**Kick-off: four-parcel release for rescue drones**

A regional ambulance service is tendering for equipment that lets its multirotors deliver first-aid kits to places crews can't reach quickly. We'll offer a cargo release that hangs under the aircraft and drops four parcels one at a time, in any order. Expect 150 units a year. Unit cost, parts and labour, should stay under €140, because price carries half the tender score.

**Load.** Each parcel weighs up to 1 kg and hangs by a ring or cord loop up to 4 mm thick. Gusts and hard stops reach 3 g. Loops must hang at least 60 mm apart. A parcel must be free within 0.5 s of the command.

**Safety.** A closed latch must stay closed without power. Ground crew must be able to see from beside the aircraft whether each latch is locked, and to open it by hand without power or tools. One jammed latch must not disable the others.

**Aircraft.** The release must fit within 185 × 185 mm, reach no more than 60 mm below the belly and weigh no more than 350 g, supply lead excluded from the size. Some aircraft offer four M3 screws from above, on a 29 × 52.8 mm pattern, with length to suit. Others have only 20 mm webbing straps. The belly must not be scratched. Supply is 5 V, at most 3 A, and commands are CRSF serial. Both arrive on one three-wire servo lead.

**Environment.** It works from −10 °C, and may sit in a parked vehicle at 60 °C. It flies in showers, and water must not collect inside.

**Service.** The service's own technicians must be able to replace one latch with hand tools and keep the rest.

Materials, processes and suppliers are open.

The designer's answer:

**What the latches must carry**

A 1 kg parcel at 3 g pulls 30 N, so four pull 120 N. The worst case for the mounting is two neighbouring parcels left after the other two have gone. The release must hold all this without power, yet let go of 1 kg with a small motor.

**Four sides, not a row**

Four latches in a row at 60 mm pitch, each 44 mm wide, need 3 × 60 + 44 = 224 mm. The limit is 185 mm. I put one latch on each side of a square body instead. The jaws then sit about 51 mm from the centre and 72 mm from their neighbours.

The body is 88 mm across and 38 mm high. The servos' cases stand outward, which gives 164 × 164 mm overall. Standing inward they would fill the middle, where the decoder board and leads go. All four latches are the same module, so there is one set of parts to make, test and stock.

**Keeping the load off the servo**

A hook fixed straight to a servo is simplest. The loop hangs 5.3 mm from the pivot, so 30 N gives 0.16 N·m against a micro servo's stall of 0.18, and with the power off only gear friction holds it. A straight pin drawn out of the loop avoids that, but soft cord can be dragged into its bore.

I use a hook locked by a sliding bolt. The bolt's leg stands on a flat land of the hook, parallel to the bolt's travel, so the load presses square to that travel and can't push the bolt aside. A spring keeps it shut. After 1.6 mm of travel the leg is off the land and the parcel swings the hook open. If a sticky cord holds the hook shut, a steel stud in the bolt drives it open after about 3 mm.

At 30 N the land carries 30 × 5.3 / 4.9 = 32 N on 8.5 mm², or 3.8 MPa. The 2 mm hardened pivot pin takes 62 N. Its cover end takes 34 N of that on 2 × 1.5 mm, about 11 MPa, the highest along the pin. The bolt's knee sees 157 N·mm on a 4.1 × 7.9 mm section, about 7 MPa. A 4 mm loop sits 0.4 mm further out, which adds less than a tenth to these. PETG yields near 45 MPa.

**Does the servo have enough?**

The spring has 0.5 mm wire, 20 coils and a rate of 0.43 N/mm. It gives 3.8 N shut and 7 N open. With 1 kg on the hook and a friction of 0.3, the bolt needs about 4.5 N for the spring and 7.3 N for friction. At the crank's 6 mm radius that is 0.07 N·m. The 13 g metal-gear servo stalls at 0.18, and I allow half of that for work. At a friction of 0.6 the need is 0.11, above the working figure but below stall.

A solenoid is quick too, but it pulls least at the start of its stroke, where this bolt needs most.

The crank pin swings from 120° to 30° and moves the bolt 7.5 mm of its 8.4 mm stroke. It only pushes. A crank that also pulled would block the hand tab. The 21-tooth spline can set the horn half a tooth off, and 0.7 mm of lost motion absorbs all but 0.1 mm of that error at the closed end. No latch needs trimming.

**Seeing and opening it by hand**

The bolt carries a tab that stands 2 mm out of a slot in the module's top. At the servo's end of the slot the latch is locked. Pushing the tab opens it, which takes up to about 10 N empty (7 N for the spring, the rest for friction, as the tab stands well above the spring) and 12 N with 1 kg hanging.

The tab is small and grey on grey, and 1.6 mm of travel already unlocks the hook. So each bolt also carries a red flag, a label sunk in its face, and the cover has a window of 6 × 5.6 mm beside it. With the bolt home the flag is hidden. It comes into view after 0.3 mm, shows 1.3 mm of red when the hook unlocks, and fills the window when the latch is open.

**Printing at 150 a year**

There are eight plastic shapes. At perhaps €3,000 a mould, tooling would add 8 × 3,000 / 150 = €160 to each unit in the first year, more than the whole cost aim. Filament printing needs no tools. PLA softens near 60 °C, so the prints are PETG.

Printing asks things of the shapes. The body stands upright, with gabled wells and lugs that slope underneath, so it needs no support. Hook and base lie flat, which runs the parcel's pull along the layers. Pivot holes are reamed or drilled. The plate and the covers are each located by one round hole and one slot, which takes up the prints' scatter.

**Hanging it from two kinds of aircraft**

Each module hangs on two lugs of the body, 15 N on each, so its three long screws only clamp the cover to the base and hold the module against the side. A raised plate joins the body to the aircraft. Its ribs leave two gaps of 20.3 × 5 mm for the straps, and a 2 mm foam pad protects the belly.

The aircraft's screws enter flanged brass inserts set from below, so the plate rests on the flanges. With two neighbouring parcels at 3 g, the worst screw takes 15 + 26 + 15 = 56 N, or 5 MPa under its flange. Each screw needs a spacer 5 mm across and 7 mm long. The aircraft offers only the screws, so I pack four spacers with each release. The screw then tightens metal to metal and squeezes the pad by 0.5 mm.

**Leads, board and one jammed latch**

Each servo lead loops over its module, is pushed sideways under a clip, and runs in a channel under the plate to a central pocket. No lead crosses a moving joint. The decoder turns CRSF into four servo signals. A printed guide lets each servo plug in only the right way round, and the supply lead ends inside in a different, keyed plug and is tied to a ledge.

Each servo has its own resettable fuse, which holds 0.35 A and trips at 0.7 A, so that a jammed one should cut out alone. Servos, horns, plugs, screws and inserts are all bought.

**Assembly and repair**

A module is built and tried on the bench. A 2 mm keeper pin holds the spring in the bolt until the cover is on. The module then hangs on its lugs and takes three screws. Board, plugs, lid and plate follow from above. To change a latch, the technician removes the plate and lid, pulls one plug and undoes three screws.

**Check against the brief**

- **Size:** met, 164 × 164 × 50 mm within 185 × 185 × 60 mm.
- **Mass:** about 300 g by estimate (servos 54 g, prints with their inserts about 210 g, the rest for board, leads and screws). Within 350 g only if the body is printed with a sparse infill, as it alone would weigh about 200 g solid. The infill has still to be set, and the release to be weighed.
- **1 kg at 3 g:** to be tested with a proof load, also at 60 °C. The stresses worked out above reach 11 MPa.
- **Loops:** met. They hang 72 mm apart, and 4 mm wire enters a 5.6 mm notch.
- **Release in 0.5 s:** to be tested. The servo turns 90° in 0.15 s unloaded.
- **Closed without power:** met, by the spring, once the bolt is home. Getting it home against a pull on the loop is missed, as told below.
- **Visible lock:** to be tested. When the hook unlocks, the window shows only 1.3 × 5.6 mm of red. The servo hides it from one side, so it must be looked at from in front or from its free side.
- **Opening by hand:** to be tested with 1 kg on. The tab is small, and under a wide belly the fingers have only 12.5 mm.
- **Jammed latch:** to be tested. A stall draws 0.75 A, little above the fuse's 0.7 A trip. In the cold such a fuse trips at a higher current, perhaps above the stall, so its rating must be worked out for −10 °C. Even untripped, it leaves current for another servo.
- **CRSF commands:** to be tested once the decoder's firmware is written. They share one three-wire lead with the supply.
- **Supply:** met with one latch moving, at 0.25 A. Four stalled servos draw 4 × 0.75 = 3 A, right at the limit, until the fuses trip. So I specify firmware that moves one latch at a time.
- **Screw mounting:** met, with the inserts at 29 × 52.8 mm and the four spacers from the box.
- **Strap mounting:** to be tested. 20 mm webbing has only 0.3 mm of room in its gap.
- **Unmarked belly:** met when strapped, by the foam, which stands 2 mm proud of the plate. When screwed, the spacers bear on the belly round the screw holes, which is to be tested.
- **−10 °C in use and 60 °C parked:** to be tested.
- **Showers:** to be tested, as servos and board come unsealed. Before assembly we must lacquer the board, seal the servos' seams and lead outlets and grease their shafts, which takes some labour and isn't in the assembly steps yet.
- **No water inside:** to be tested. The pocket drains through two 3 mm holes. Rain can also enter each latch by the tab's slot and the flag's window, and the gaps round the servo are too narrow to drain the crank's space below. So a 3 mm hole leads from that space's floor to the latch base's underside. Slot and window are 13.8 × 3.4 + 6 × 5.6 = 80 mm² open, which at 50 mm of rain an hour takes in about 4 ml an hour, little for such a hole. The window also bares the keeper pin's hole in the bolt, by which rain can reach the spring's level bore. The test must show whether drops cling in the drain or in that bore.
- **Replacing one latch:** met, though the release must come off the aircraft first. The rear latch also needs a new cable tie, because its lead is tied down with the supply lead.
- **€140:** not costed. Printing, hobby servos and one repeated module serve it, but parts and labour must be priced before we tender.

One weakness needs a crew rule. A loop that pulls 1 to 2 N while the latch shuts may leave the bolt about 3.5 mm out and unlocked, an estimate still to be tested. The window then shows 3.2 mm of red. The parcel must be held up while its latch closes, and the red flag must be out of sight before flight. That isn't enough, as an unlocked parcel can fall on someone, so a sure lock is missed here. The spring's force and the shape of the hook's flank have still to be worked out so that the bolt goes home against such a pull. A stiffer spring asks more of the servo and of the hand on the tab.

The model that follows doesn't have that rework yet, and can't be released until it is made and the tests above are passed.

design.py (build123d, millimetres) builds the pieces and their assembly, and ends with product, the parts list, where each made piece names the folder of its shop programs. Its other words: bodies: what moves as one, the first standing still; joins: how the copies of a body hold; joints: a tree, each at 0 in the pose drawn; flexible: thin and springy; stops: copies that meet at the end of a range; followers: pushed along until they touch; springs: their two ends; cables: drawn only; order: each copy with the way it comes from, and how far; show: about six seconds of the product at work; stands: false if it is held, hung or bolted down; mounted: what a wall, door or bench holds; in_place: wound, tied or threaded where it sits; carries: the load of its use; yearly: how many are made in a year; spec: the ratings, loads, sizes and flows of such a product; drives: what moves each axis; tools: tool points with their payload. Part 1 of 2:

FILE: design.py
"""Four-channel servo cargo release for multirotors: a printed body with four like latch modules."""
from math import acos, atan2, cos, degrees, radians, sin, tan

from build123d import *


# A latch module has its own frame: X along the body's side, Y up, Z outward from that side.
SIDES = (0, 90, 180, 270)  # front, right, rear, left
PLAY = 0.3  # running clearance in the plane of the latch
GUIDE_PLAY = 0.2  # at the bolt's guides
END_PLAY = 0.25  # running clearance across that plane
LEAD_IN = 0.4
EDGE = 0.4  # broken outside edges
UP = (Align.CENTER, Align.CENTER, Align.MIN)
DOWN = (Align.CENTER, Align.CENTER, Align.MAX)
FLIP = Rot(180, 0, 0)

# Fasteners
M3_D, M3_CLEAR, M3_SINK_D = 3, 3.6, 5.6  # DIN 965 countersunk screws, in ISO 273 coarse holes
INSERT_D, INSERT_L, INSERT_DEPTH = 4, 4, 6.6  # M3 heat-set inserts
HEADED_L, FLANGE_D, FLANGE_T = 4.5, 5.5, 0.6  # M3 heat-set inserts with a flange
SMALL_D, SMALL_CLEAR, SMALL_PILOT, SMALL_SINK_D = 2, 2.2, 1.6, 4  # 2 mm thread-forming screws
COVER_SCREW_L, EAR_SCREW_L, LONG_SCREW_L, BOARD_SCREW_L, M2_SCREW_L, M3_SCREW_L = 20, 10, 18, 8, 4, 8
LONG_CLEAR = 2.4  # ISO 273 medium, for the long ear screw in the cover
CAP_D, CAP_H, NUT_FLATS, NUT_H = 3.8, 2, 4, 1.6  # ISO 4762 M2 head and ISO 4032 M2 nut
TIP_ROOM = 1.2  # pilot hole beyond a screw's tip
PIN_D, PIN_L = 2, 12  # ISO 8734 pivot, in a reamed seat and flush with the base's back
PIN_SLIP, PIN_RUN = 2.1, 2.2  # its drilled holes in cover and hook
PIN_SEAT, DRILL_POINT = 2.4, 0.3  # depth in the cover, and the drill's point in diameters
PEG_D, PEG_H, PEG_HOLE, PEG_DEPTH = 3, 1.4, 3.3, 2  # locating pegs
PEG_SLOT = 1  # a peg that only clocks a piece lies in a slot, so much longer than wide, which takes up the prints' scatter

# Servo: MG90S class, 21-tooth spline. Its origin is on the shaft, under the ears; +x is the lead's end.
SERVO_L, SERVO_W = 22.8, 12.2
SERVO_DOWN, SERVO_UP, SERVO_COLLAR_H = 16.5, 8, 4  # 28.5 in all
SERVO_AXIS = 6.1  # shaft from the lead's end of the case
SERVO_MID = SERVO_AXIS - SERVO_L / 2
SERVO_COLLAR_D, SERVO_GEAR_D, SERVO_GEAR_AT = 11.6, 5.6, 6.6
SERVO_SEAM, SERVO_LEAD_AT = 10, 12.5  # bottom cover's seam and the lead, below the ears
CAP_NOTCH = (2, 4.6, 2.2)  # in the bottom cover's edge, at the lead's end
EAR_L, EAR_T, EAR_PITCH, EAR_SLOT = 32.3, 2.5, 27.8, 1.1
SPLINE_D, SPLINE_ROOT, SPLINE_H, SPLINE_TEETH, SPLINE_SUNK, SPLINE_THREAD = 4.8, 4.3, 3, 21, 2, 4.5
TIE_D, TIE_L, TIE_HEAD_D, TIE_HEAD_H, TIE_IN = 1.2, 20, 2.4, 1, 1.4  # the two screws that close the case
TIE_THREAD, TIE_END = 4, TIE_HEAD_H + TIE_L - SERVO_DOWN
SERVO_TIES = [(SERVO_MID + s * (SERVO_L / 2 - TIE_IN), s * (SERVO_W / 2 - TIE_IN)) for s in (1, -1)]
SERVO_X, SERVO_Y = -14.3, 24.2  # the shaft in the module
SERVO_TURN = 90

# Body
BODY_W, BODY_H, BODY_CORNER, BODY_R = 88, 38, 10.3, 1
CHANNEL_W, CHANNEL_DEPTH = 10, 6
POCKET_W, POCKET_R, POCKET_FLOOR = 45, 3, 2.4  # room for the decoder and spare lead
WELL_L, WELL_W, WELL_AT, WELL_H = 50, 10, 31, 23  # gabled wells in the underside
LUG_W, LUG_H, LUG_OUT = 5, 2.2, 1.4  # a latch module hangs on two lugs, so its screws only hold it to the side
LUGS = [(-9.5, 12), (12, 3.4)]  # the middles of their flat tops
LID_T, LID_GAP = 2, 0.3
COLUMN_AT, POST_D = 19.8, 5.2
DRAIN_D, DRAIN_AT = 3, 16  # rain that runs in along the leads leaves by the pocket's floor
CHANNEL_Z = BODY_H - CHANNEL_DEPTH
LEDGE_W, LEDGE_L, LEDGE_BAR, LEDGE_H = 4.4, 6, 2.4, 5.6  # the rear channel's leads are tied to this ledge in the pocket
STRAP_W, STRAP_T, STRAP_HEAD, STRAP_ROOM = 2.5, 1, (3.6, 4.7, 5), 1  # 2.5 x 100 cable tie
STRAP_AT = (-SERVO_X, POCKET_W / 2 - 2.7, CHANNEL_Z - LEDGE_BAR)

# Mounting plate and pad
PLATE_X, PLATE_Y, PLATE_H, PLATE_T, PLATE_R = 66, 67, 10, 5, 3
RIB_W, MID_RIB_W = 11, 4.4  # the gaps between them pass 20 mm straps
ROW_Y, OUTER_X, INNER_X = 26.4, 26.4, 14.5
PLATE_SCREWS = [(sx * OUTER_X, sy * ROW_Y) for sy in (-1, 1) for sx in (-1, 1)]
# The aircraft's four M3 screws each pass a spacer 5 x 7, packed loose with the release and not modelled, which stands on the insert's end. They are tightened metal to metal,
#   squeeze the pad by a quarter, and may reach 10 to 14.5 below the airframe. The plate hangs on the inserts' flanges
AIRCRAFT_HOLES = [(sx * INNER_X, sy * ROW_Y) for sy in (-1, 1) for sx in (-1, 1)]
OVER_CHANNEL = [(x, y) for x, y in AIRCRAFT_HOLES if x * y > 0]
GUARD_D, GUARD_H = 7.6, 3  # collars that keep the leads from under the two screws over the channels
TIP_HOLE_D, TIP_HOLE_DEPTH = 4, 4  # in the body, under the other two
INSERT_PROUD = 0.6  # an insert's end above the foot of its hole's cone
PLATE_PEGS = [(0, -ROW_Y), (0, ROW_Y)]  # the front one locates the plate, the rear one clocks it
COUNTERBORE_D = 5.8
PLATE_SCREW_Z = 3.6  # the top of a screw's head above the body
PAD_X, PAD_Y, PAD_T, PAD_R = 65, 47, 2, 0.5
LABEL_X, LABEL_Y, LABEL_T, LABEL_AT = 17, 12, 0.1, (11.4, 6.3)

# Latch base and cover
MODULE_W, MODULE_H, MODULE_R, MODULE_FOOT_R = 44, 35, 1.5, 0.6
BASE_T, COVER_T = 10, 3
FLOOR_T, DECK_T, SIDE_WALL, TOP_WALL = 1.6, 3.8, 1.2, 2  # the bolt slides on the floor, the hook on the deck
SEAT_W, SEAT_T, SEAT_R = 15.4, 6, 0.8
WINDOW_PLAY = 0.5  # round the servo's case: 23.3 x 12.7
CLIP_W, CLIP_H, CLIP_R, CLIP_WALL, CLIP_BLEND = 7.4, 3.5, 2.5, 1.1, 0.8
CLIP_SLIT = 1.2  # under the clip's outer leg: the lead is pushed in sideways, with its plug on
NOTCH_W, NOTCH_H, NOTCH_MOUTH_R = 5.6, 13, 1.2
SLOT_FROM, SLOT_TO, SLOT_W = -11, 2.8, 3.4
PIVOT = (6.5, 12.4)
BOSS_D, BOSS_H, BOSS_HOLE = 5.2, 1, 1.5
COVER_SCREWS = [(0.3, 20.3), (19.2, 27), (19.2, 5.4)]
COVER_PEG = (-9.5, 4)  # the pivot pin locates the cover, and this peg clocks it
BASE_DRAIN = (-9.5, 0, 6)  # in the underside, and up into the crank's space in front of the bolt's toe
PEG_TO_PIVOT = degrees(atan2(PIVOT[1] - COVER_PEG[1], PIVOT[0] - COVER_PEG[0]))
UPPER_EAR, LOWER_EAR = ((SERVO_X, SERVO_Y + SERVO_MID + s * EAR_PITCH / 2) for s in (1, -1))
SERVO_Z = BASE_T + COVER_T + SEAT_T + EAR_T
INNER_WALL, CEILING = MODULE_W / 2 - SIDE_WALL, MODULE_H - TOP_WALL

# Hook, about its pivot. It is locked while the bolt's leg stands on its land.
HOOK_Z, HOOK_T = DECK_T + PLAY, BASE_T - DECK_T - 2 * PLAY
HOOK_R, HUB_R, HOOK_TIP_R, BACK_LEAN = 12.3, 2.5, 0.5, 30
TIP_DOWN, JAW_SLOPE, THROAT_R = 31, 7, 1.6  # the jaw rises a little to its tip: the ring settles in the throat, and still slides off
JAW_TIP = (-HOOK_R * cos(radians(TIP_DOWN)), -HOOK_R * sin(radians(TIP_DOWN)))
THROAT_X = NOTCH_W / 2 - PIVOT[0]
THROAT = (THROAT_X, JAW_TIP[1] - (THROAT_X - JAW_TIP[0]) * tan(radians(JAW_SLOPE)))
LAND_DROP, LAND_TO, LAND_R = 4.5, 5.7, 0.6
HEEL, FLANK_R = (4.8, -11.1), 11  # the leg's nose pushes on this flank to shut it
KICK_X, KICK_LEAN, RECESS_FROM, RECESS_DEPTH = 3.7, 17, -1.4, 2.2  # the bolt's stud pushes on this wall of a recess to open it
SPUR_L, SPUR_R = 4, 1.2  # meets the base when it is open
HOOK_SHUT, HOOK_OPEN = -1.5, 47
HOOK_TOP = PIVOT[1] + HUB_R + PLAY
RING_SEAT = (NOTCH_W / 2 - THROAT_R, PIVOT[1] + THROAT[1] + THROAT_R * tan(radians(JAW_SLOPE)))  # where the ring hangs in the module

# Crank: the servo's own horn, with a cap screw's head as its pin
CRANK_R, CRANK_REST = 6, 120  # the pin swings over the top, from 120 to 30 degrees
HORN_HUB_R, HORN_TIP_R, HORN_ARM_T, HORN_SOCKET, HORN_WEB, HORN_RECESS = 3.5, 2.3, 1.5, 2.4, 0.8, 1.4
HORN_SCREW_D, HORN_SCREW_H = 3.8, 1.3
HORN_Z = SERVO_Z - SERVO_UP - SERVO_COLLAR_H - SPLINE_H - HORN_WEB - HORN_RECESS
CRANK = Pos(SERVO_X, SERVO_Y) * Rot(0, 0, CRANK_REST)
LOST_MOTION = 0.7  # takes up the half tooth to which the spline sets the horn
MARK_AT, MARK = 8.5, (3.4, 1, 0.4)  # a tick inside the cover, which the closed horn points at

# Bolt and spring, in the module, closed
STROKE = 8.4  # the crank moves it 7.5, and 8.3 at dead centre
BOLT_Z, BOLT_T, WEB_T = FLOOR_T + END_PLAY, BASE_T - FLOOR_T - 2 * END_PLAY, 2  # its webs pass behind horn and hook
TAB_FROM, TAB_W, TAB_T, TAB_PROUD, TAB_R = -10.3, 3.2, 2.8, 2, 0.8
GUSSET = 1.2  # widens the tab's root inside the slot
BAR_TO, BAR_H, BAR_Y = 7.5, 7.4, 26.5
BAR_LOW, BAR_HIGH = BAR_Y - BAR_H / 2, BAR_Y + BAR_H / 2
TOE_FROM = SERVO_X + CRANK_R * cos(radians(CRANK_REST)) + CAP_D / 2 + LOST_MOTION  # the crank's face, taller than the pin's circle
TOE_TO, TOE_Y, TAIL_FROM, TAIL_H = -10.8, 14.5, -20.3, 3  # the tail lengthens the guide to 28
RELIEF_R, RELIEF_DEPTH = 6.3, 0.8  # clears the servo's collar
STOP_X, STOP_H, KNEE_Y = 2.6, 2, (17, 19.5)  # the base's face that stops bolt and spur, and the knee that passes over the spur
LOCK, NOSE_R = 1.6, 0.8  # the flat that stands on the hook's land, and the nose behind it
LEG_TO, LEG_Y = PIVOT[0] + LAND_TO, PIVOT[1] - LAND_DROP
LEG_FROM = LEG_TO - LOCK - NOSE_R
STUD_D, STUD_L, STUD_HOLE, STUD_DROP = 1.5, 4, 1.55, 5.8  # ISO 2338 pin, bonded in flush with the bolt's back, and shut in by floor and hook
STUD = (PIVOT[0], PIVOT[1] - STUD_DROP)
ARM_FROM, ARM_TO, ARM_Y, ARM_RISE = 4.6, 8.4, 4.7, (7.9, 11.3)  # the web that carries the stud, and slides on a ledge
POST_R = 2.1  # round the lower cover screw
SPRING_D, SPRING_WIRE, SPRING_COILS, SPRING_FREE, SPRING_FITTED = 4.5, 0.5, 20, 34, 25
SPRING_BORE, SPRING_SEAT = 5, 1
BLOCK_X = BAR_TO + STROKE  # the bar's end meets this solid corner of the base: the open stop
SPRING_TO = BLOCK_X + SPRING_SEAT
SPRING_FROM = SPRING_TO - SPRING_FITTED
SPRING_Z = BOLT_Z + BOLT_T / 2
KEEPER = (5.3, BAR_Y)  # a 2 mm pin through floor and bolt keeps the spring in its bore until the cover is on
FLAG_L, FLAG_H, FLAG_T, FLAG_DEPTH, FLAG_TO = 7.5, 6, 0.1, 0.2, 0.2  # a red label, sunk in the bolt's face
VIEW_L, VIEW_H = 6, 5.6  # the cover's window, which the flag enters as soon as the bolt leaves home
FLAG, VIEW = (FLAG_TO - FLAG_L / 2, BAR_Y), (FLAG_TO + PLAY + VIEW_L / 2, BAR_Y)

# Decoder board, plugs and leads
BOARD_X, BOARD_Y, BOARD_T, BOARD_R, BOARD_Z = 32.5, 30, 1.6, 1.5, 11  # so high that the lid keeps the plugs on their pins
BOARD_HOLES = [(sx * 13.4, sy * 12.15) for sy in (-1, 1) for sx in (-1, 1)]
BOARD_TOP = BOARD_Z + BOARD_T
PITCH, HEADER_PIN, HEADER_HOLE, HEADER_OUT, HEADER_TAIL = 2.54, 0.64, 1, 6, 3  # 2.54 mm servo headers
HEADER_STEP, HEADER_Y = 2 * PITCH, -9.4
HEADERS = [((k - 1.5) * HEADER_STEP, HEADER_Y) for k in range(4)]  # front, left, rear and right servo
ROW = (1, 4, 3, 2)  # the latches in that row
RIGHT, REAR, INPUT = 2, 3, 5  # leads, by their latches' numbers
PLUG_W, PLUG_T, PLUG_L, PLUG_KEY, PLUG_CAVITY, PLUG_GRIP = 7.8, 2.6, 14, 0.8, 1.7, 0.6  # JR servo plug
PLUG_GROOVE = (0.3, 0.9, 9)
PLUG_Z = BOARD_TOP + PITCH
GUIDE_H, GUIDE_WALL, GUIDE_EAR_T, PLUG_PLAY, GUIDE_KEY = 10, 1.4, 1.6, 0.2, 1  # taller than the pins, with a JR plug's bevels
INPUT_AT = (-12.4, 3.5)
XH_PITCH, XH_HOLE, XH_L, XH_W, XH_H, XH_WALL, XH_FLOOR, XH_OFF = 2.5, 0.95, 9.9, 5.75, 7, 0.8, 2, 0.5  # JST XH socket, 3-way
XH_PLUG_L, XH_PLAY, XH_KEY, XH_KEY_STEP = 7.8, 0.1, 1, 5  # its plug, with two key ribs
FREE_PLUG_AT, FREE_PLUG_YAW, FREE_PLUG_DROOP = (28, 83, 42), -8, 20
WIRE_D, WIRE_STEP = 1.3, 1.35
POCKET_WAYS = {  # each lead's places on its way to the board, with its heading and the way across it
    1: [((-13, -17.4, 34.3), (0.55, 1, 0.35), (0.8, -0.75, 0.2)), ((-8.6, -10.7, 33), (0.65, 0.8, -1), (0, -1.9, 0))],
    RIGHT: [((25.4, -15.4, 34), (-1, 0.25, -0.1), (-1.6, 0.75, 0.85)), ((17.1, -11.6, 34), (-1, 0.2, 0.35), (-1.15, -1.45, 0.35)),
            ((9.2, -9.8, 33), (-1, 0.3, -1), (0, -1.85, 0))],
    REAR: [((12.2, 3.5, 31.6), (-0.4, -1, 0.35), (-0.9, -0.4, -1.25)), ((3.3, -7.8, 33.2), (-0.55, -0.9, -1), (0.1, -2.05, -0.2))],
    4: [((-14.6, 10.7, 32.9), (0.65, -1, -0.3), (-0.7, -1, 0)), ((-3.7, -7.7, 33.5), (0.75, -0.95, -1), (0, -1.9, 0))],
    INPUT: [((8, 8.4, 34.6), (-1, -0.4, 0), (-0.45, 0.9, 0)), ((-8.5, 3.5, 28.5), (-1, 0, -0.6), (0, 1.8, 0))]}
WIRES = {-1: "#f5a030 plastic", 0: "#d01818 plastic", 1: "#4a2a22 plastic"}  # signal, +5 V, ground


def turned(point, angle):
    """A point of the hook, placed in the module with the hook turned by angle."""
    c, s = cos(radians(angle)), sin(radians(angle))
    return PIVOT[0] + point[0] * c - point[1] * s, PIVOT[1] + point[0] * s + point[1] * c


def side_plane(angle):
    """The frame of the latch module on one side of the body."""
    return Plane(Rot(0, 0, angle) * Location(Plane.XZ.offset(BODY_W / 2)))


def near(vertices, *points):
    """The vertices that lie nearest the points."""
    return [min(vertices, key=lambda v: (v.X - x) ** 2 + (v.Y - y) ** 2) for x, y in points]


def spline_outline():
    """The corners of the servo's 21-tooth spline, tip and root in turn."""
    step = radians(180 / SPLINE_TEETH)
    return [(d / 2 * cos(n * step), d / 2 * sin(n * step)) for n, d in enumerate([SPLINE_D, SPLINE_ROOT] * SPLINE_TEETH)]


def notch_outline():
    with BuildSketch(mode=Mode.PRIVATE) as notch:
        SlotOverall(2 * NOTCH_H, NOTCH_W, rotation=90)
    return notch.sketch


def module_outline():
    with BuildSketch(mode=Mode.PRIVATE) as outline:
        with Locations((0, MODULE_H / 2)):
            Rectangle(MODULE_W, MODULE_H)
        fillet(outline.vertices().group_by(Axis.Y)[0], MODULE_FOOT_R)
        fillet(outline.vertices().group_by(Axis.Y)[-1], MODULE_R)
        add(notch_outline(), mode=Mode.SUBTRACT)
        fillet(near(outline.vertices(), (-NOTCH_W / 2, 0), (NOTCH_W / 2, 0)), NOTCH_MOUTH_R)
    return outline.sketch


def make_body():
    wall = POCKET_W / 2
    with BuildPart() as body:
        with BuildSketch() as plan:
            Rectangle(BODY_W, BODY_W)
            chamfer(plan.vertices(), BODY_CORNER)
            fillet(plan.vertices(), BODY_R)
        extrude(amount=BODY_H)
        chamfer(body.edges().group_by(Axis.Z)[0], EDGE)
        with BuildSketch(Plane.XY.offset(POCKET_FLOOR)):  # pocket, with four columns for the lid
            RectangleRounded(POCKET_W, POCKET_W, POCKET_R)
        extrude(amount=BODY_H, mode=Mode.SUBTRACT)
        with BuildSketch(Plane.XY.offset(POCKET_FLOOR)):
            with PolarLocations(COLUMN_AT + POST_D / 2, len(SIDES)):
                SlotCenterToCenter(POST_D, POST_D)
        extrude(amount=BODY_H - LID_T - POCKET_FLOOR)
        with BuildSketch(Plane.XY.offset(POCKET_FLOOR)):  # posts for the board
            with Locations(*BOARD_HOLES):
                Circle(POST_D / 2)
        extrude(amount=BOARD_Z - POCKET_FLOOR)
        with BuildSketch(Plane.XY.offset(BODY_H)):  # wire channels
            with PolarLocations(0, len(SIDES)):
                with Locations((SERVO_X, -(BODY_W + POCKET_W) / 4)):
                    Rectangle(CHANNEL_W, (BODY_W - POCKET_W) / 2 + 2)
        extrude(amount=-CHANNEL_DEPTH, mode=Mode.SUBTRACT)
        upright = body.edges().filter_by(Axis.Z).filter_by_position(Axis.Z, CHANNEL_Z, BODY_H)
        fillet([e for e in upright if max(abs(e.center().X), abs(e.center().Y)) > BODY_W / 2 - EDGE], BODY_R)  # their mouths
        with BuildSketch(Plane.YZ.offset(STRAP_AT[0])):  # ledge, with a tunnel for the cable tie
            Polygon((wall, CHANNEL_Z), (wall - LEDGE_L, CHANNEL_Z), (wall - LEDGE_L, CHANNEL_Z - LEDGE_H), (wall, CHANNEL_Z - LEDGE_H - LEDGE_L), align=None)
            with Locations(STRAP_AT[1:]):
                Rectangle(STRAP_W + STRAP_ROOM, STRAP_T + STRAP_ROOM, align=(Align.CENTER, Align.MAX), mode=Mode.SUBTRACT)
        extrude(amount=LEDGE_W / 2, both=True)
        with Locations((0, 0, POCKET_FLOOR)):
            with PolarLocations(DRAIN_AT, 2, 90):
                Hole(DRAIN_D / 2, POCKET_FLOOR)
        for angle in SIDES:
            side = side_plane(angle)
            across = Plane(Rot(0, 0, angle) * Location(Plane.YZ))
            with BuildSketch(across):  # well
                Polygon((-WELL_AT - WELL_W / 2, 0), (-WELL_AT + WELL_W / 2, 0), (-WELL_AT + WELL_W / 2, WELL_H),
                        (-WELL_AT, WELL_H + WELL_W / 2), (-WELL_AT - WELL_W / 2, WELL_H), align=None)
            extrude(amount=WELL_L / 2, both=True, mode=Mode.SUBTRACT)
            extrude(side * notch_outline(), amount=WELL_AT - BODY_W / 2, mode=Mode.SUBTRACT)  # room for the parcel's ring
            for x, y in LUGS:
                with BuildSketch(Plane(side.from_local_coords((x, y, 0)), x_dir=side.z_dir, z_dir=-side.x_dir)):
                    Polygon((0, 0), (0, -LUG_H), (LUG_OUT, LUG_OUT - LUG_H), (LUG_OUT, -PLAY), (LUG_OUT - PLAY, 0), align=None)
                extrude(amount=LUG_W / 2, both=True)
            with Locations(side):
                with Locations(*COVER_SCREWS):
                    CounterSinkHole(SMALL_PILOT / 2, SMALL_CLEAR / 2, COVER_SCREW_L - COVER_T - BASE_T + TIP_ROOM, 90)
        with Locations((0, 0, BODY_H)):
            with Locations(*PLATE_SCREWS):
                CounterSinkHole(INSERT_D / 2, INSERT_D / 2 + LEAD_IN, INSERT_DEPTH, 90)
            with Locations(PLATE_PEGS[0]):
                CounterSinkHole(PEG_HOLE / 2, PEG_HOLE / 2 + LEAD_IN, PEG_DEPTH, 90)
            with Locations(*[p for p in AIRCRAFT_HOLES if p not in OVER_CHANNEL]):
                Hole(TIP_HOLE_D / 2, TIP_HOLE_DEPTH)
        with BuildSketch(Plane.XY.offset(BODY_H)):  # the rear peg's slot points at the front peg
            with Locations(PLATE_PEGS[1]):
                SlotCenterToCenter(PEG_SLOT, PEG_HOLE, rotation=90)
        extrude(amount=-PEG_DEPTH, mode=Mode.SUBTRACT)
        chamfer(body.edges(Select.LAST).group_by(Axis.Z)[-1], LEAD_IN)
        with Locations((0, 0, BOARD_Z)):
            with Locations(*BOARD_HOLES):
                CounterSinkHole(SMALL_PILOT / 2, SMALL_CLEAR / 2, BOARD_SCREW_L - BOARD_T + TIP_ROOM, 90)
    return body.part


def make_pocket_lid():  # held on its columns by the plate's middle rib; the leads pass under its edge
    width = POCKET_W - 2 * LID_GAP
    with BuildPart() as lid:
        with BuildSketch():
            RectangleRounded(width, width, POCKET_R)
        extrude(amount=LID_T)
        chamfer(lid.edges().group_by(Axis.Z)[0], EDGE)
    return lid.part


def make_mounting_plate():
    gap = PLATE_Y / 2 - RIB_W - MID_RIB_W / 2
    with BuildPart() as plate:
        with BuildSketch():
            RectangleRounded(PLATE_X, PLATE_Y, PLATE_R)
        extrude(amount=PLATE_H)
        chamfer(plate.edges().group_by(Axis.Z)[-1], EDGE)
        with GridLocations(0, gap + MID_RIB_W, 1, 2):  # strap gaps
            Box(PLATE_X, gap, PLATE_H - PLATE_T, align=UP, mode=Mode.SUBTRACT)
        with Locations(*PLATE_PEGS):
            Cylinder(PEG_D / 2, PEG_H, align=DOWN)
        chamfer(plate.edges().group_by(Axis.Z)[0], LEAD_IN)
        with Locations(*OVER_CHANNEL):
            Cylinder(GUARD_D / 2, GUARD_H, align=DOWN)
        with Locations(*[(x, y, FLANGE_T) for x, y in AIRCRAFT_HOLES]):  # the flanges' seats
            Cylinder(FLANGE_D / 2 + PLAY / 2, FLANGE_T + GUARD_H, align=DOWN, mode=Mode.SUBTRACT)
        for places, bore, seat in ((PLATE_SCREWS, M3_CLEAR, PLATE_SCREW_Z + (COUNTERBORE_D - M3_SINK_D) / 2),
                                   (AIRCRAFT_HOLES, INSERT_D, HEADED_L - INSERT_PROUD + (COUNTERBORE_D - INSERT_D) / 2)):
            with Locations(*[(x, y, seat) for x, y in places]):  # a wide mouth, and a cone down to the screw or insert
                Cylinder(COUNTERBORE_D / 2, PLATE_H, align=UP, mode=Mode.SUBTRACT)
                CounterSinkHole(bore / 2, COUNTERBORE_D / 2, PLATE_H, 90)
    return plate.part


def make_pad():
    with BuildPart() as pad:
        with BuildSketch():
            RectangleRounded(PAD_X, PAD_Y, PAD_R)
        extrude(amount=PAD_T)
    return pad.part


def make_latch_base():
    post = (COVER_SCREWS[2][0] - POST_R, COVER_SCREWS[2][1] + POST_R)
    toe_ledge, arm_ledge, bay_to = TOE_Y - GUIDE_PLAY, ARM_Y - GUIDE_PLAY, TOE_TO + STROKE + PLAY
    tip, throat = (Vector(turned(p, HOOK_SHUT)) for p in (JAW_TIP, THROAT))
    shut = [(x, tip.Y + (throat.Y - tip.Y) * (x - tip.X) / (throat.X - tip.X)) for x in (0, -HOOK_R)]  # the jaw's tip stops on this line
    with BuildPart() as base:
        extrude(module_outline(), amount=BASE_T)
        with BuildSketch(Plane.XY.offset(DECK_T)):  # room for the hook
            with Locations(PIVOT):
                Circle(HOOK_R + PLAY)
            Polygon((-HOOK_R, -1), (post[0], -1), (post[0], HOOK_TOP), (STOP_X, HOOK_TOP), (STOP_X, toe_ledge), (0, toe_ledge), *shut,
                    align=None, mode=Mode.INTERSECT)
            with Locations((PIVOT[0], 0)):  # it opens in the underside
                Rectangle(2 * PIVOT[0], NOTCH_H)
        extrude(amount=BASE_T, mode=Mode.SUBTRACT)
        with BuildSketch(Plane.XY.offset(FLOOR_T)) as bay:  # room for crank and bolt, with a guide at each of the bolt's corners
            Polygon((-INNER_WALL, toe_ledge), (bay_to, toe_ledge), (bay_to, BAR_LOW - PLAY), (STOP_X, BAR_LOW - PLAY), (STOP_X, HOOK_TOP),
                    (LEG_FROM - PLAY, HOOK_TOP), (LEG_FROM - PLAY, ARM_RISE[1] + PLAY), (ARM_FROM - PLAY, ARM_RISE[0] + PLAY),
                    (ARM_FROM - PLAY, arm_ledge), (post[0], arm_ledge), post, (INNER_WALL, post[1]), (INNER_WALL, BAR_LOW + PLAY),
                    (BLOCK_X, BAR_LOW + PLAY), (BLOCK_X, BAR_HIGH + GUIDE_PLAY), (SLOT_TO, BAR_HIGH + GUIDE_PLAY), (SLOT_TO, CEILING),
                    (-INNER_WALL, CEILING), align=None)
            fillet(near(bay.vertices(), post), POST_R)
        extrude(amount=BASE_T, mode=Mode.SUBTRACT)
        with BuildSketch(Plane.XY.offset(SPRING_Z - SPRING_BORE / 2)):  # the spring's seat, flared to catch its end
            with Locations((BLOCK_X + SPRING_SEAT / 2, BAR_Y)):
                Trapezoid(SPRING_BORE + PLAY, SPRING_SEAT, 75, rotation=-90)
        extrude(amount=BASE_T, mode=Mode.SUBTRACT)
        with Locations(((SLOT_FROM + SLOT_TO) / 2, MODULE_H - TOP_WALL / 2, BASE_T)):  # the tab's slot
            Box(SLOT_TO - SLOT_FROM, TOP_WALL, SLOT_W, align=DOWN, mode=Mode.SUBTRACT)
        with Locations((*COVER_PEG, BASE_T)):
            Cylinder(PEG_D / 2, PEG_H, align=UP)
        chamfer(base.edges().group_by(Axis.Z)[-1], LEAD_IN)
        with Locations(*LUGS):
            Box(LUG_W + 2 * GUIDE_PLAY, LUG_H + GUIDE_PLAY, LUG_OUT + LEAD_IN, align=(Align.CENTER, Align.MAX, Align.MIN), mode=Mode.SUBTRACT)
        chamfer([edge for mouth in base.faces().sort_by(Axis.Z)[0].inner_wires() for edge in mouth.edges()], PLAY)
        with Locations((*PIVOT, DECK_T)):
            CounterSinkHole(PIN_D / 2, PIN_D / 2 + PLAY, DECK_T, 90)
        with Locations((*KEEPER, FLOOR_T)):
            CounterSinkHole(SMALL_CLEAR / 2, SMALL_CLEAR / 2 + PLAY, FLOOR_T, 90)
        with Locations((0, 0, BASE_T)):
            with Locations(*COVER_SCREWS):  # these pass through, and hold the whole module to the body
                Hole(SMALL_CLEAR / 2, BASE_T)
            with Locations(LOWER_EAR):
                CounterSinkHole(SMALL_PILOT / 2, SMALL_CLEAR / 2, LONG_SCREW_L - (SERVO_Z - BASE_T) + TIP_ROOM, 90)
        with Locations(Plane(BASE_DRAIN, z_dir=(0, -1, 0))):  # rain leaves the crank's space by the underside
            Hole(DRAIN_D / 2, TOE_Y)
    return base.part


def make_latch_cover():
    top = COVER_T + SEAT_T
    case_end = SERVO_Z - SERVO_UP - BASE_T - PLAY
    with BuildPart() as cover:
        extrude(module_outline(), amount=COVER_T)
        with BuildSketch() as seat:  # servo seat
            with Locations(((SEAT_W - MODULE_W) / 2, MODULE_H / 2)):
                Rectangle(SEAT_W, MODULE_H)
            fillet(near(seat.vertices(), (-MODULE_W / 2, 0)), MODULE_FOOT_R)
            fillet(near(seat.vertices(), (-MODULE_W / 2, MODULE_H)), MODULE_R)
            fillet(seat.vertices().group_by(Axis.X)[-1], SEAT_R)
        extrude(amount=top)
        with BuildSketch() as clip:  # bridge clip for the lead
            with Locations((SERVO_X, MODULE_H)):
                RectangleRounded(CLIP_W, 2 * CLIP_H, CLIP_R)
                Rectangle(CLIP_W + 2 * CLIP_BLEND + 1, CLIP_H, align=(Align.CENTER, Align.MAX))
            fillet(near(clip.vertices(), (SERVO_X + CLIP_W / 2, MODULE_H)), CLIP_BLEND)
        extrude(amount=top)
        chamfer(cover.faces().sort_by(Axis.Z)[-1].outer_wire().edges(), PLAY)
        with BuildSketch() as tunnel:
            with Locations((SERVO_X, MODULE_H)):
                Rectangle(CLIP_W - 2 * CLIP_WALL, CLIP_H - CLIP_WALL, align=(Align.CENTER, Align.MIN))
            fillet(tunnel.vertices().group_by(Axis.Y)[-1], CLIP_R - CLIP_WALL)
            with Locations((SERVO_X, MODULE_H)):
                Rectangle(CLIP_W, CLIP_SLIT, align=(Align.MAX, Align.MIN))
        extrude(amount=top, mode=Mode.SUBTRACT)
        with Locations((SERVO_X, SERVO_Y + SERVO_MID, case_end)):  # window for the servo's case
            Box(SERVO_W + WINDOW_PLAY, SERVO_L + WINDOW_PLAY, top, align=UP, mode=Mode.SUBTRACT)
        with BuildSketch():  # keyhole for its collar
            with Locations((SERVO_X, SERVO_Y)):
                Circle((SERVO_COLLAR_D + WINDOW_PLAY) / 2)
                with Locations((0, -SERVO_GEAR_AT)):
                    Circle((SERVO_GEAR_D + WINDOW_PLAY) / 2)
        extrude(amount=top, mode=Mode.SUBTRACT)
        with Locations(CRANK * Pos(MARK_AT, 0)):
            Box(*MARK, align=UP, mode=Mode.SUBTRACT)
        with Locations((*VIEW, 0)):  # window for the bolt's red flag
            Box(VIEW_L, VIEW_H, COVER_T, align=UP, mode=Mode.SUBTRACT)
        with Locations((*PIVOT, COVER_T)):
            Cylinder(BOSS_D / 2, BOSS_H, align=UP)
        chamfer(cover.edges().filter_by(GeomType.CIRCLE).filter_by_position(Axis.Z, COVER_T + BOSS_H - 0.01, COVER_T + BOSS_H + 0.01), PLAY)
        with Locations(Pos(PIVOT) * FLIP):  # from the inner face; the step in the hole keeps the pin
            CounterSinkHole(PIN_SLIP / 2, PIN_SLIP / 2 + PLAY, PIN_SEAT, 90)
            Hole(BOSS_HOLE / 2, COVER_T + BOSS_H)
        with Locations((*PIVOT, PIN_SEAT)):
            Cone(PIN_SLIP / 2, 0, DRILL_POINT * PIN_SLIP, align=UP, mode=Mode.SUBTRACT)
        with BuildSketch():  # the peg's slot points at the pivot
            with Locations(COVER_PEG):
                SlotCenterToCenter(PEG_SLOT, PEG_HOLE, rotation=PEG_TO_PIVOT)
        extrude(amount=PEG_DEPTH, mode=Mode.SUBTRACT)
        chamfer(cover.edges(Select.LAST).group_by(Axis.Z)[0], LEAD_IN)
        with Locations((0, 0, COVER_T)):
            with Locations(*COVER_SCREWS):
                CounterSinkHole(SMALL_CLEAR / 2, SMALL_SINK_D / 2, COVER_T, 90)
        with Locations((0, 0, top)):
            with Locations(UPPER_EAR):
                CounterSinkHole(SMALL_PILOT / 2, SMALL_CLEAR / 2, top, 90)
            with Locations(LOWER_EAR):  # the long screw passes into the base, and keeps a loose module shut
                CounterSinkHole(LONG_CLEAR / 2, SMALL_CLEAR / 2 + PLAY, top, 90)
    return cover.part


def make_bolt():
    top, tab_to, tab_top = CEILING - GUIDE_PLAY, TAB_FROM + TAB_W, MODULE_H + TAB_PROUD
    with BuildPart() as bolt:
        with BuildSketch() as bar:  # bar, knee and leg
            Polygon((TAB_FROM, top), (TAB_FROM, BAR_LOW), (STOP_X, BAR_LOW), (STOP_X, BAR_LOW - STOP_H), (LEG_FROM, KNEE_Y[0]),
                    (LEG_FROM, LEG_Y), (LEG_TO, LEG_Y), (LEG_TO, KNEE_Y[1]), (BAR_TO, BAR_LOW), (BAR_TO, BAR_HIGH),
                    (tab_to + GUSSET, BAR_HIGH), (tab_to + GUSSET, top), align=None)
            fillet(near(bar.vertices(), (LEG_FROM, LEG_Y)), NOSE_R)
        extrude(amount=BOLT_T)
        with BuildSketch() as webs:  # the toe with its tail, and the stud's arm
            Polygon((TOE_FROM, top), (TOE_FROM, TOE_Y + TAIL_H), (TAIL_FROM, TOE_Y + TAIL_H), (TAIL_FROM, TOE_Y), (TOE_TO, TOE_Y),
                    (TOE_TO, BAR_LOW), (TAB_FROM, BAR_LOW), (TAB_FROM, top), align=None)
            Polygon((ARM_FROM, ARM_Y), (ARM_TO, ARM_Y), (ARM_TO, LEG_Y), (LEG_TO, LEG_Y), (LEG_TO, ARM_RISE[1]), (LEG_FROM, ARM_RISE[1]),
                    (ARM_FROM, ARM_RISE[0]), align=None)
            fillet(near(webs.vertices(), (ARM_TO, LEG_Y)), POST_R)
        extrude(amount=WEB_T)
        chamfer(bolt.edges().group_by(Axis.Z)[0], GUIDE_PLAY)
        with BuildSketch(Plane.XY.offset(BOLT_T - TAB_T)) as tab:
            Polygon((TAB_FROM, top), (tab_to + GUSSET, top), (tab_to, MODULE_H), (tab_to, tab_top), (TAB_FROM, tab_top), align=None)
            fillet(tab.vertices().group_by(Axis.Y)[-1], TAB_R)
        extrude(amount=TAB_T)
        with Locations((*STUD, WEB_T)):
            CounterSinkHole(STUD_HOLE / 2, STUD_HOLE / 2 + GUIDE_PLAY, WEB_T, 90)
        with Locations((SERVO_X, SERVO_Y, BOLT_T)):
            Hole(RELIEF_R, RELIEF_DEPTH)
        with Locations((*FLAG, BOLT_T)):  # the flag's bed
            Box(FLAG_L + GUIDE_PLAY, FLAG_H + GUIDE_PLAY, FLAG_DEPTH, align=DOWN, mode=Mode.SUBTRACT)
        with Locations(Plane((BAR_TO, BAR_Y, BOLT_T / 2), z_dir=(1, 0, 0))):  # the spring's bore
            CounterSinkHole(SPRING_BORE / 2, SPRING_BORE / 2 + PLAY, BAR_TO - SPRING_FROM, 90)
        with Locations((*KEEPER, BOLT_T)):
            Hole(SMALL_CLEAR / 2, BOLT_T)
    return bolt.part


def make_hook():
    lean = radians(BACK_LEAN)
    back = (-HUB_R * cos(lean), HUB_R * sin(lean))
    shoulder = (THROAT_X, back[1] + (THROAT_X - back[0]) / tan(lean))
    land, rim = [(HUB_R, -LAND_DROP), (LAND_TO, -LAND_DROP)], (0, -HOOK_R)
    spur = degrees(acos((STOP_X - PIVOT[0] + SPUR_R) / SPUR_L)) - HOOK_OPEN
    top, knee, low = LAND_R + PLAY - LAND_DROP, -STUD_DROP - PLAY, -HOOK_R - 1
    with BuildPart() as hook:
        with BuildSketch() as outline:
            with BuildLine():
                Polyline((HUB_R, 0), *land)
                RadiusArc(land[1], HEEL, FLANK_R)
                Line(HEEL, rim)
                RadiusArc(rim, JAW_TIP, HOOK_R)
                Polyline(JAW_TIP, THROAT, shoulder, back)
                RadiusArc(back, (HUB_R, 0), HUB_R)
            make_face()
            fillet(near(outline.vertices(), THROAT, shoulder), THROAT_R)
            fillet(near(outline.vertices(), land[0]), LAND_R)
            fillet(near(outline.vertices(), JAW_TIP), HOOK_TIP_R)
            with PolarLocations(SPUR_L / 2, 1, spur):
                SlotCenterToCenter(SPUR_L, 2 * SPUR_R)
        extrude(amount=HOOK_T)
        chamfer(hook.edges().group_by(Axis.Z)[-1], PLAY)
        with BuildSketch() as recess:  # the stud crosses it freely while the bolt unlocks
            Polygon((RECESS_FROM, top), (RECESS_FROM, low), (KICK_X + (low - knee) * tan(radians(KICK_LEAN)), low), (KICK_X, knee), (KICK_X, top), align=None)
            fillet(near(recess.vertices(), (RECESS_FROM, top)), THROAT_R)
        extrude(amount=RECESS_DEPTH, mode=Mode.SUBTRACT)
        with Locations(FLIP, (0, 0, HOOK_T)):
            CounterSinkHole(PIN_RUN / 2, PIN_RUN / 2 + PLAY, HOOK_T, 90)
    return hook.part


def make_spring():
    with BuildPart() as spring:
        with BuildSketch():
            Circle(SPRING_D / 2)
            Circle(SPRING_D / 2 - SPRING_WIRE, mode=Mode.SUBTRACT)
        extrude(amount=SPRING_FITTED)
    return spring.part


def make_decoder_board():
    with BuildPart() as board:
        with BuildSketch():
            RectangleRounded(BOARD_X, BOARD_Y, BOARD_R)
            with Locations(*BOARD_HOLES):
                Circle(SMALL_CLEAR / 2, mode=Mode.SUBTRACT)
            with Locations(*HEADERS):
                with GridLocations(0, PITCH, 1, 3):
                    Circle(HEADER_HOLE / 2, mode=Mode.SUBTRACT)
            with Locations(INPUT_AT):
                with GridLocations(0, XH_PITCH, 1, 3):
                    Circle(XH_HOLE / 2, mode=Mode.SUBTRACT)
        extrude(amount=BOARD_T)
    return board.part


def make_plug_guide():  # a servo plug enters it only the right way round and on all three pins
    window_t, window_w = PLUG_T + 2 * PLUG_PLAY, PLUG_W + 2 * PLUG_PLAY
    ears = BOARD_HOLES[:2]
    with BuildPart() as guide:
        with BuildSketch():
            with Locations((0, HEADER_Y)):
                RectangleRounded(HEADERS[-1][0] - HEADERS[0][0] + window_t + 2 * GUIDE_WALL, window_w + 2 * GUIDE_WALL, BODY_R)
        extrude(amount=GUIDE_H)
        with BuildSketch():
            SlotCenterPoint((0, ears[1][1]), ears[1], POST_D)
            with Locations(*ears):
                Circle(SMALL_CLEAR / 2, mode=Mode.SUBTRACT)
        extrude(amount=GUIDE_EAR_T)
        with BuildSketch(mode=Mode.PRIVATE) as window:
            Rectangle(window_t, window_w)
            chamfer(window.vertices().group_by(Axis.X)[-1], GUIDE_KEY)
        for place in HEADERS:
            extrude(Pos(place) * window.sketch, amount=GUIDE_H, mode=Mode.SUBTRACT)
        chamfer([edge for mouth in guide.faces().sort_by(Axis.Z)[-1].inner_wires() for edge in mouth.edges()], LEAD_IN)
        with Locations(*HEADERS):  # room for the headers' bodies
            Box(window_t, window_w, PITCH + PLAY, align=UP, mode=Mode.SUBTRACT)
    return guide.part


# Bought parts


def make_servo_case():
    with BuildPart() as case:
        with BuildSketch(Plane.XY.offset(-SERVO_DOWN)):
            with Locations((SERVO_MID, 0)):
                RectangleRounded(SERVO_L, SERVO_W, 1.1)
        extrude(amount=SERVO_DOWN + SERVO_UP)
        chamfer(case.edges().group_by(Axis.Z)[0], 0.7)
        with BuildSketch(Plane.XY.offset(-SERVO_SEAM)):  # seam of the bottom cover
            with Locations((SERVO_MID, 0)):
                Rectangle(SERVO_L + 1, SERVO_W + 1)
                RectangleRounded(SERVO_L - 0.4, SERVO_W - 0.4, 0.9, mode=Mode.SUBTRACT)
        extrude(amount=0.25, mode=Mode.SUBTRACT)
        with BuildSketch():  # slotted ears
            with Locations((SERVO_MID, 0)):
                RectangleRounded(EAR_L, SERVO_W, 1)
                with GridLocations(EAR_PITCH, 0, 2, 1):
                    Circle(SMALL_CLEAR / 2, mode=Mode.SUBTRACT)
                with GridLocations(EAR_L, 0, 2, 1):
                    Rectangle(EAR_L - EAR_PITCH, EAR_SLOT, mode=Mode.SUBTRACT)
        extrude(amount=EAR_T)
        with BuildSketch(Plane.XY.offset(SERVO_UP)):  # collar and gear cover
            Circle(SERVO_COLLAR_D / 2)
            with Locations((-SERVO_GEAR_AT, 0)):
                Circle(SERVO_GEAR_D / 2)
        extrude(amount=SERVO_COLLAR_H)
        with Locations((0, 0, SERVO_UP + SERVO_COLLAR_H)):
            Hole(SPLINE_D / 2 + 0.03, SPLINE_SUNK)
        with Locations((SERVO_AXIS, 0, -SERVO_LEAD_AT)):  # where the lead comes out
            Box(3, 3 * WIRE_STEP + 0.6, WIRE_D + 0.8, mode=Mode.SUBTRACT)
        with Locations((SERVO_AXIS, 0, -SERVO_DOWN)):
            Box(*CAP_NOTCH, align=UP, mode=Mode.SUBTRACT)
        with Locations((SERVO_MID, 0, -SERVO_DOWN)):  # moulding dimple
            Cylinder(1.7, 0.5, align=UP, mode=Mode.SUBTRACT)
        with Locations((0, 0, -SERVO_DOWN)):
            with Locations(*SERVO_TIES):
                Cylinder(TIE_IN + 0.5, TIE_HEAD_H, align=UP, mode=Mode.SUBTRACT)
                Cylinder(TIE_D / 2, TIE_HEAD_H + TIE_L + 1, align=UP, mode=Mode.SUBTRACT)
    return case.part


def make_servo_output():
    top = SERVO_UP + SERVO_COLLAR_H + SPLINE_H
    with BuildPart() as output:
        with Locations((0, 0, top - SPLINE_H)):
            Cylinder(SPLINE_D / 2, SPLINE_SUNK, align=DOWN)
        with BuildSketch(Plane.XY.offset(top).rotated((0, 0, 90 - CRANK_REST))):
            Polygon(*spline_outline(), align=None)
        extrude(amount=-SPLINE_H)
        with Locations((0, 0, top)):
            Hole(SMALL_D / 2, SPLINE_THREAD)
    return output.part


def make_servo_horn():  # it comes with the servo; its arm is snipped off beyond the pin's hole, which is opened
    with BuildPart() as horn:
        Cylinder(HORN_HUB_R, HORN_RECESS + HORN_WEB + HORN_SOCKET, align=UP)
        with BuildSketch():
            with Locations((CRANK_R / 2, 0)):
                SlotCenterToCenter(CRANK_R, 2 * HORN_TIP_R)
            with Locations((CRANK_R, 0)):
                Circle(PIN_SLIP / 2, mode=Mode.SUBTRACT)
        extrude(amount=HORN_ARM_T)
        with BuildSketch(Plane.XY.offset(HORN_RECESS + HORN_WEB)):  # socket for the servo's 4.8 mm, 21-tooth spline
            Polygon(*spline_outline(), align=None)
        extrude(amount=HORN_SOCKET, mode=Mode.SUBTRACT)
        with Locations(FLIP):
            CounterBoreHole(SMALL_CLEAR / 2, SPLINE_ROOT / 2, HORN_RECESS, HORN_RECESS + HORN_WEB)
    return horn.part


def screw(d, length, head_d, head_h, head="pan", point=0):
    """A screw whose shank points to -z from the bearing face (from the top of a sunk head)."""
    tip = [(0, -length), (0.15, -length), (d / 2, point - length)] if point else [(0, -length), (0.38 * d, -length), (d / 2, 0.12 * d - length)]
    crown = {"pan": [(d / 2, 0), (head_d / 2, 0), (head_d / 2, 0.5 * head_h), (0.32 * head_d, head_h), (0, head_h)],
             "sunk": [(d / 2, (d - head_d) / 2), (head_d / 2, 0), (0, 0)]}[head]
    with BuildPart() as part:
        with BuildSketch(Plane.XZ):
            Polygon(*tip, *crown, align=None)
        revolve(axis=Axis.Z)
        with BuildSketch(Plane.XY.offset(head_h)):
            Rectangle(0.5 * head_d, 0.25 * d)
            Rectangle(0.25 * d, 0.5 * head_d)
        extrude(amount=-0.38 * d, mode=Mode.SUBTRACT)
    return part.part


def make_servo_tie():
    return screw(TIE_D, TIE_L, TIE_HEAD_D, TIE_HEAD_H)


def make_cover_screw():
    return screw(SMALL_D, COVER_SCREW_L, SMALL_SINK_D, 0, "sunk", 2.4)


def make_ear_screw():
    return screw(SMALL_D, EAR_SCREW_L, 3.8, 1.66, point=1.6)


def make_long_screw():
    return screw(SMALL_D, LONG_SCREW_L, 3.8, 1.66, point=1.6)


def make_board_screw():
    return screw(SMALL_D, BOARD_SCREW_L, 3.8, 1.66, point=1.6)


def make_horn_screw():
    return screw(SMALL_D, M2_SCREW_L, HORN_SCREW_D, HORN_SCREW_H)


def make_crank_pin():
    with BuildPart() as pin:
        Cylinder(CAP_D / 2, CAP_H, align=UP)
        Cylinder(SMALL_D / 2, M2_SCREW_L, align=DOWN)
        chamfer(pin.edges().group_by(Axis.Z)[0] + pin.edges().group_by(Axis.Z)[-1], 0.2)
        with BuildSketch(Plane.XY.offset(CAP_H)):
            RegularPolygon(0.75, 6, major_radius=False)
        extrude(amount=-1, mode=Mode.SUBTRACT)
    return pin.part


def make_crank_nut():
    with BuildPart() as nut:
        with BuildSketch():
            RegularPolygon(NUT_FLATS / 2, 6, major_radius=False)
            Circle(SMALL_D / 2, mode=Mode.SUBTRACT)
        extrude(amount=NUT_H)
    return nut.part


def make_frame_screw():
    return screw(M3_D, M3_SCREW_L, M3_SINK_D, 0, "sunk")


def make_insert():
    with BuildPart() as insert:
        Cylinder(INSERT_D / 2, INSERT_L, align=DOWN)
        Hole(M3_D / 2)
    return insert.part


def make_headed_insert():
    with BuildPart() as insert:
        Cylinder(INSERT_D / 2, HEADED_L, align=UP)
        Cylinder(FLANGE_D / 2, FLANGE_T, align=UP)
        Hole(M3_D / 2)
    return insert.part


def dowel(d, length):
    with BuildPart() as pin:
        Cylinder(d / 2, length, align=UP)
        chamfer(pin.edges().filter_by(GeomType.CIRCLE), 0.1 * d)
    return pin.part


def make_pivot_pin():
    return dowel(PIN_D, PIN_L)


def make_stud():
    return dowel(STUD_D, STUD_L)


def make_header():
    with BuildPart() as header:
        with GridLocations(0, PITCH, 1, 3):
            Box(PITCH, PITCH, PITCH, align=UP)
            with Locations((0, 0, -HEADER_TAIL)):
                Box(HEADER_PIN, HEADER_PIN, HEADER_TAIL + PITCH + HEADER_OUT, align=UP)
    return header.part


def make_plug():
    with BuildPart() as plug:
        with BuildSketch() as section:  # two bevelled edges key it
            Rectangle(PLUG_T, PLUG_W)
            chamfer(section.vertices().group_by(Axis.X)[-1], PLUG_KEY)
        extrude(amount=PLUG_L)
        with GridLocations(0, PITCH, 1, 3):
            Box(PLUG_GRIP, PLUG_GRIP, HEADER_OUT + 0.5, align=UP, mode=Mode.SUBTRACT)
            with Locations((0, 0, PLUG_L)):
                Box(PLUG_CAVITY, PLUG_CAVITY, 2, align=DOWN, mode=Mode.SUBTRACT)
            with Locations((PLUG_T / 2, 0, HEADER_OUT)):  # windows of the contacts' latches
                Box(0.8, 1.2, 3, mode=Mode.SUBTRACT)
        with Locations((-PLUG_T / 2, 0, PLUG_L / 2)):  # shallow grooves between the contacts
            with GridLocations(0, PITCH, 1, 2):
                Box(*PLUG_GROOVE, mode=Mode.SUBTRACT)
    return plug.part


def make_input_socket():
    with BuildPart() as socket:
        with Locations((XH_OFF, 0, 0)):
            Box(XH_W, XH_L, XH_H, align=UP)
        with Locations((XH_OFF, 0, XH_FLOOR)):
            Box(XH_W - 2 * XH_WALL, XH_L - 2 * XH_WALL, XH_H, align=UP, mode=Mode.SUBTRACT)
            with Locations((-XH_W / 2, 0)):  # key slots
                with GridLocations(0, XH_KEY_STEP, 1, 2):
                    Box(XH_W, XH_KEY + 2 * XH_PLAY, XH_H, align=UP, mode=Mode.SUBTRACT)
        with Locations((0, 0, -HEADER_TAIL)):
            with GridLocations(0, XH_PITCH, 1, 3):
                Box(HEADER_PIN, HEADER_PIN, HEADER_TAIL + XH_H - XH_WALL, align=UP)
    return socket.part


def make_input_plug():
    inset = 2 * (XH_WALL + XH_PLAY)
    with BuildPart() as plug:
        with Locations((XH_OFF, 0, 0)):
            Box(XH_W - inset, XH_L - inset, XH_PLUG_L, align=UP)
            with GridLocations(0, XH_KEY_STEP, 1, 2):  # key ribs
                Box(XH_W / 2, XH_KEY, XH_PLUG_L, align=(Align.MAX, Align.CENTER, Align.MIN))
        with Locations((XH_OFF, 0, XH_PLUG_L)):  # rim to pull it by
            Box(XH_W, XH_L, XH_WALL, align=DOWN)
        with GridLocations(0, XH_PITCH, 1, 3):
            Box(PLUG_GRIP, PLUG_GRIP, XH_H - XH_FLOOR, align=UP, mode=Mode.SUBTRACT)
            with Locations((0, 0, XH_PLUG_L)):
                Box(PLUG_CAVITY, PLUG_CAVITY, 2, align=DOWN, mode=Mode.SUBTRACT)
    return plug.part

def make_cable_tie():
    with BuildPart() as tie:
        with BuildSketch(Plane.XZ):  # round the ledge's bar and two leads
            with Locations((0, (LEDGE_BAR + 2 * WIRE_STEP) / 2)):
                RectangleRounded(LEDGE_W + 2 * STRAP_T, LEDGE_BAR + 2 * WIRE_STEP + 2 * STRAP_T, STRAP_T)
                Rectangle(LEDGE_W, LEDGE_BAR + 2 * WIRE_STEP, mode=Mode.SUBTRACT)
        extrude(amount=STRAP_W / 2, both=True)
        with Locations((-LEDGE_W / 2, 0, -STRAP_T / 2)):
            Box(*STRAP_HEAD, align=(Align.MAX, Align.CENTER, Align.CENTER))
    return tie.part


def make_label():
    with BuildPart() as label:
        Box(LABEL_X, LABEL_Y, LABEL_T, align=UP)
    return label.part


def make_flag():
    with BuildPart() as flag:
        Box(FLAG_L, FLAG_H, FLAG_T, align=UP)
    return flag.part


MODULES = [Location(side_plane(angle)) for angle in SIDES]
SERVO = Location(Plane((SERVO_X, SERVO_Y, SERVO_Z), x_dir=(0, 1, 0), z_dir=(0, 0, -1)))
FREE_PLUG = Pos(FREE_PLUG_AT) * Rot(0, 0, FREE_PLUG_YAW) * Rot(90 - FREE_PLUG_DROOP, 0, 0) * Rot(0, 0, -90) * Pos(0, 0, -PLUG_L)

if __name__ == "__main__":
    base, cover, bolt, hook, spring = make_latch_base(), make_latch_cover(), make_bolt(), make_hook(), make_spring()
    case, output, tie, pin, stud = make_servo_case(), make_servo_output(), make_servo_tie(), make_pivot_pin(), make_stud()
    flag = make_flag()
    horn, horn_screw, crank_pin, crank_nut = make_servo_horn(), make_horn_screw(), make_crank_pin(), make_crank_nut()
    cover_screw, ear_screw, long_screw, board_screw = make_cover_screw(), make_ear_screw(), make_long_screw(), make_board_screw()
    frame_screw, insert, headed_insert, header, plug = make_frame_screw(), make_insert(), make_headed_insert(), make_header(), make_plug()
    assembly = Compound(children=[
        Pos(0, 0, 0) * make_body(),  # Body-1
        Pos(0, 0, BODY_H - LID_T) * make_pocket_lid(),  # Pocket lid-1
        Pos(0, 0, BODY_H) * make_mounting_plate(),  # Mounting plate-1
        Pos(0, 0, BODY_H + PLATE_H) * make_pad(),  # Pad-1
        Pos(LABEL_AT[0], -BODY_W / 2 - LABEL_AT[1], MODULE_H) * make_label(),  # Label-1
        *[m * base for m in MODULES],  # Latch base
        *[m * Pos(0, 0, BASE_T) * cover for m in MODULES],  # Latch cover
        *[m * Pos(0, 0, BOLT_Z) * bolt for m in MODULES],  # Bolt
        *[m * Pos(*STUD, BOLT_Z) * stud for m in MODULES],  # Stud
        *[m * Pos(*FLAG, BOLT_Z + BOLT_T - FLAG_DEPTH) * flag for m in MODULES],  # Flag
        *[m * Pos(*PIVOT, HOOK_Z) * hook for m in MODULES],  # Hook
        *[m * Pos(*PIVOT, 0) * pin for m in MODULES],  # Pivot pin
        *[m * Pos(SPRING_FROM, BAR_Y, SPRING_Z) * Rot(0, 90, 0) * spring for m in MODULES],  # Spring
        *[m * CRANK * Pos(0, 0, HORN_Z) * horn for m in MODULES],  # Servo horn
        *[m * CRANK * Pos(0, 0, HORN_Z + HORN_RECESS) * FLIP * horn_screw for m in MODULES],  # Horn screw
        *[m * CRANK * Pos(CRANK_R, 0, HORN_Z) * FLIP * crank_pin for m in MODULES],  # Crank pin
        *[m * CRANK * Pos(CRANK_R, 0, HORN_Z + HORN_ARM_T) * crank_nut for m in MODULES],  # Crank nut
        *[m * SERVO * case for m in MODULES],  # Servo case
        *[m * SERVO * output for m in MODULES],  # Servo output
        *[m * SERVO * Pos(*p, TIE_HEAD_H - SERVO_DOWN) * FLIP * tie for m in MODULES for p in SERVO_TIES],  # Servo tie
        *[m * Pos(*UPPER_EAR, SERVO_Z) * ear_screw for m in MODULES],  # Ear screw
        *[m * Pos(*LOWER_EAR, SERVO_Z) * long_screw for m in MODULES],  # Long screw
        *[m * Pos(*p, BASE_T + COVER_T) * cover_screw for m in MODULES for p in COVER_SCREWS],  # Cover screw
        *[Pos(*p, BODY_H) * insert for p in PLATE_SCREWS],  # Insert
        *[Pos(*p, BODY_H) * headed_insert for p in AIRCRAFT_HOLES],  # Headed insert
        *[Pos(*p, BODY_H + PLATE_SCREW_Z) * frame_screw for p in PLATE_SCREWS],  # Frame screw
        Pos(0, 0, BOARD_Z) * make_decoder_board(),  # Decoder board-1
        Pos(0, 0, BOARD_TOP) * make_plug_guide(),  # Plug guide-1
        *[Pos(x, y, BOARD_TOP + GUIDE_EAR_T * (y < 0)) * board_screw for x, y in BOARD_HOLES],  # Board screw
        *[Pos(*p, BOARD_TOP) * header for p in HEADERS],  # Header
        *[Pos(*p, PLUG_Z) * plug for p in HEADERS],  # Plug
        FREE_PLUG * plug,  # Plug-5
        Pos(*INPUT_AT, BOARD_TOP) * make_input_socket(),  # Input socket-1
        Pos(*INPUT_AT, BOARD_TOP + XH_FLOOR) * make_input_plug(),  # Input plug-1
        Pos(STRAP_AT) * make_cable_tie(),  # Cable tie-1
    ])


def at(place, *point):
    """A point of a placed frame, in the product's."""
    return [round(v, 3) for v in (place * Pos(*point)).position]


def way(place, *direction):
    """A direction of a placed frame, in the product's."""
    return [round(v, 3) for v in ((place * Pos(*direction)).position - place.position).normalized()]


def copies(name, k, each):
    """The copies of a piece that belong to module k."""
    return [f"{name}-{(k - 1) * each + n + 1}" for n in range(each)]


def to_plug(lead, wire, mouth):
    """The last stretch of a wire: across the pocket, and down into its cavity in a plug."""
    run = [(list(Vector(place) + Vector(across) * wire * WIRE_STEP), list(heading)) for place, heading, across in POCKET_WAYS[lead]]
    return [["frame", p, d] for p, d in run + [(at(mouth, 0, 0, h), [0, 0, -1]) for h in (0, -1.5)]]


def servo_wire(m, k, wire):
    """One wire of a servo's lead: up from the case, through clip and channel, and under the lid. Signal is the rear pin."""
    x, cover_face, pocket = SERVO_X + wire * WIRE_STEP, BASE_T + COVER_T + SEAT_T, (POCKET_W - BODY_W) / 2
    lying = {REAR: (-2, 1, LEDGE_L), RIGHT: ()}.get(k, (-2,))  # where it lies on the floor, from the pocket's edge
    run = [((x, SERVO_Y + SERVO_AXIS - 1, SERVO_Z + SERVO_LEAD_AT), (0, 1, 0)),
           ((x, MODULE_H + 1.9, SERVO_Z + 3), (0, 0.05, -1)),
           ((x, MODULE_H + 1.4, cover_face - 1), (0, -0.06, -1)),
           ((x, MODULE_H + 1.1, BASE_T), (0, 0, -1)),
           ((x, MODULE_H + 0.7, 0), (0, -0.06, -1)),
           ((x, MODULE_H - 1.2, (PLATE_Y - BODY_W) / 2 + 1), (0, -0.25, -1)),
           *(((x, CHANNEL_Z + WIRE_STEP / 2, pocket - inside), (0, 0, -1)) for inside in lying)]
    mouth = Pos(HEADERS[ROW.index(k)]) * Pos(0, -wire * PITCH, PLUG_Z + PLUG_L)
    return [["frame", at(m, *p), way(m, *d)] for p, d in run] + to_plug(k, wire, mouth)
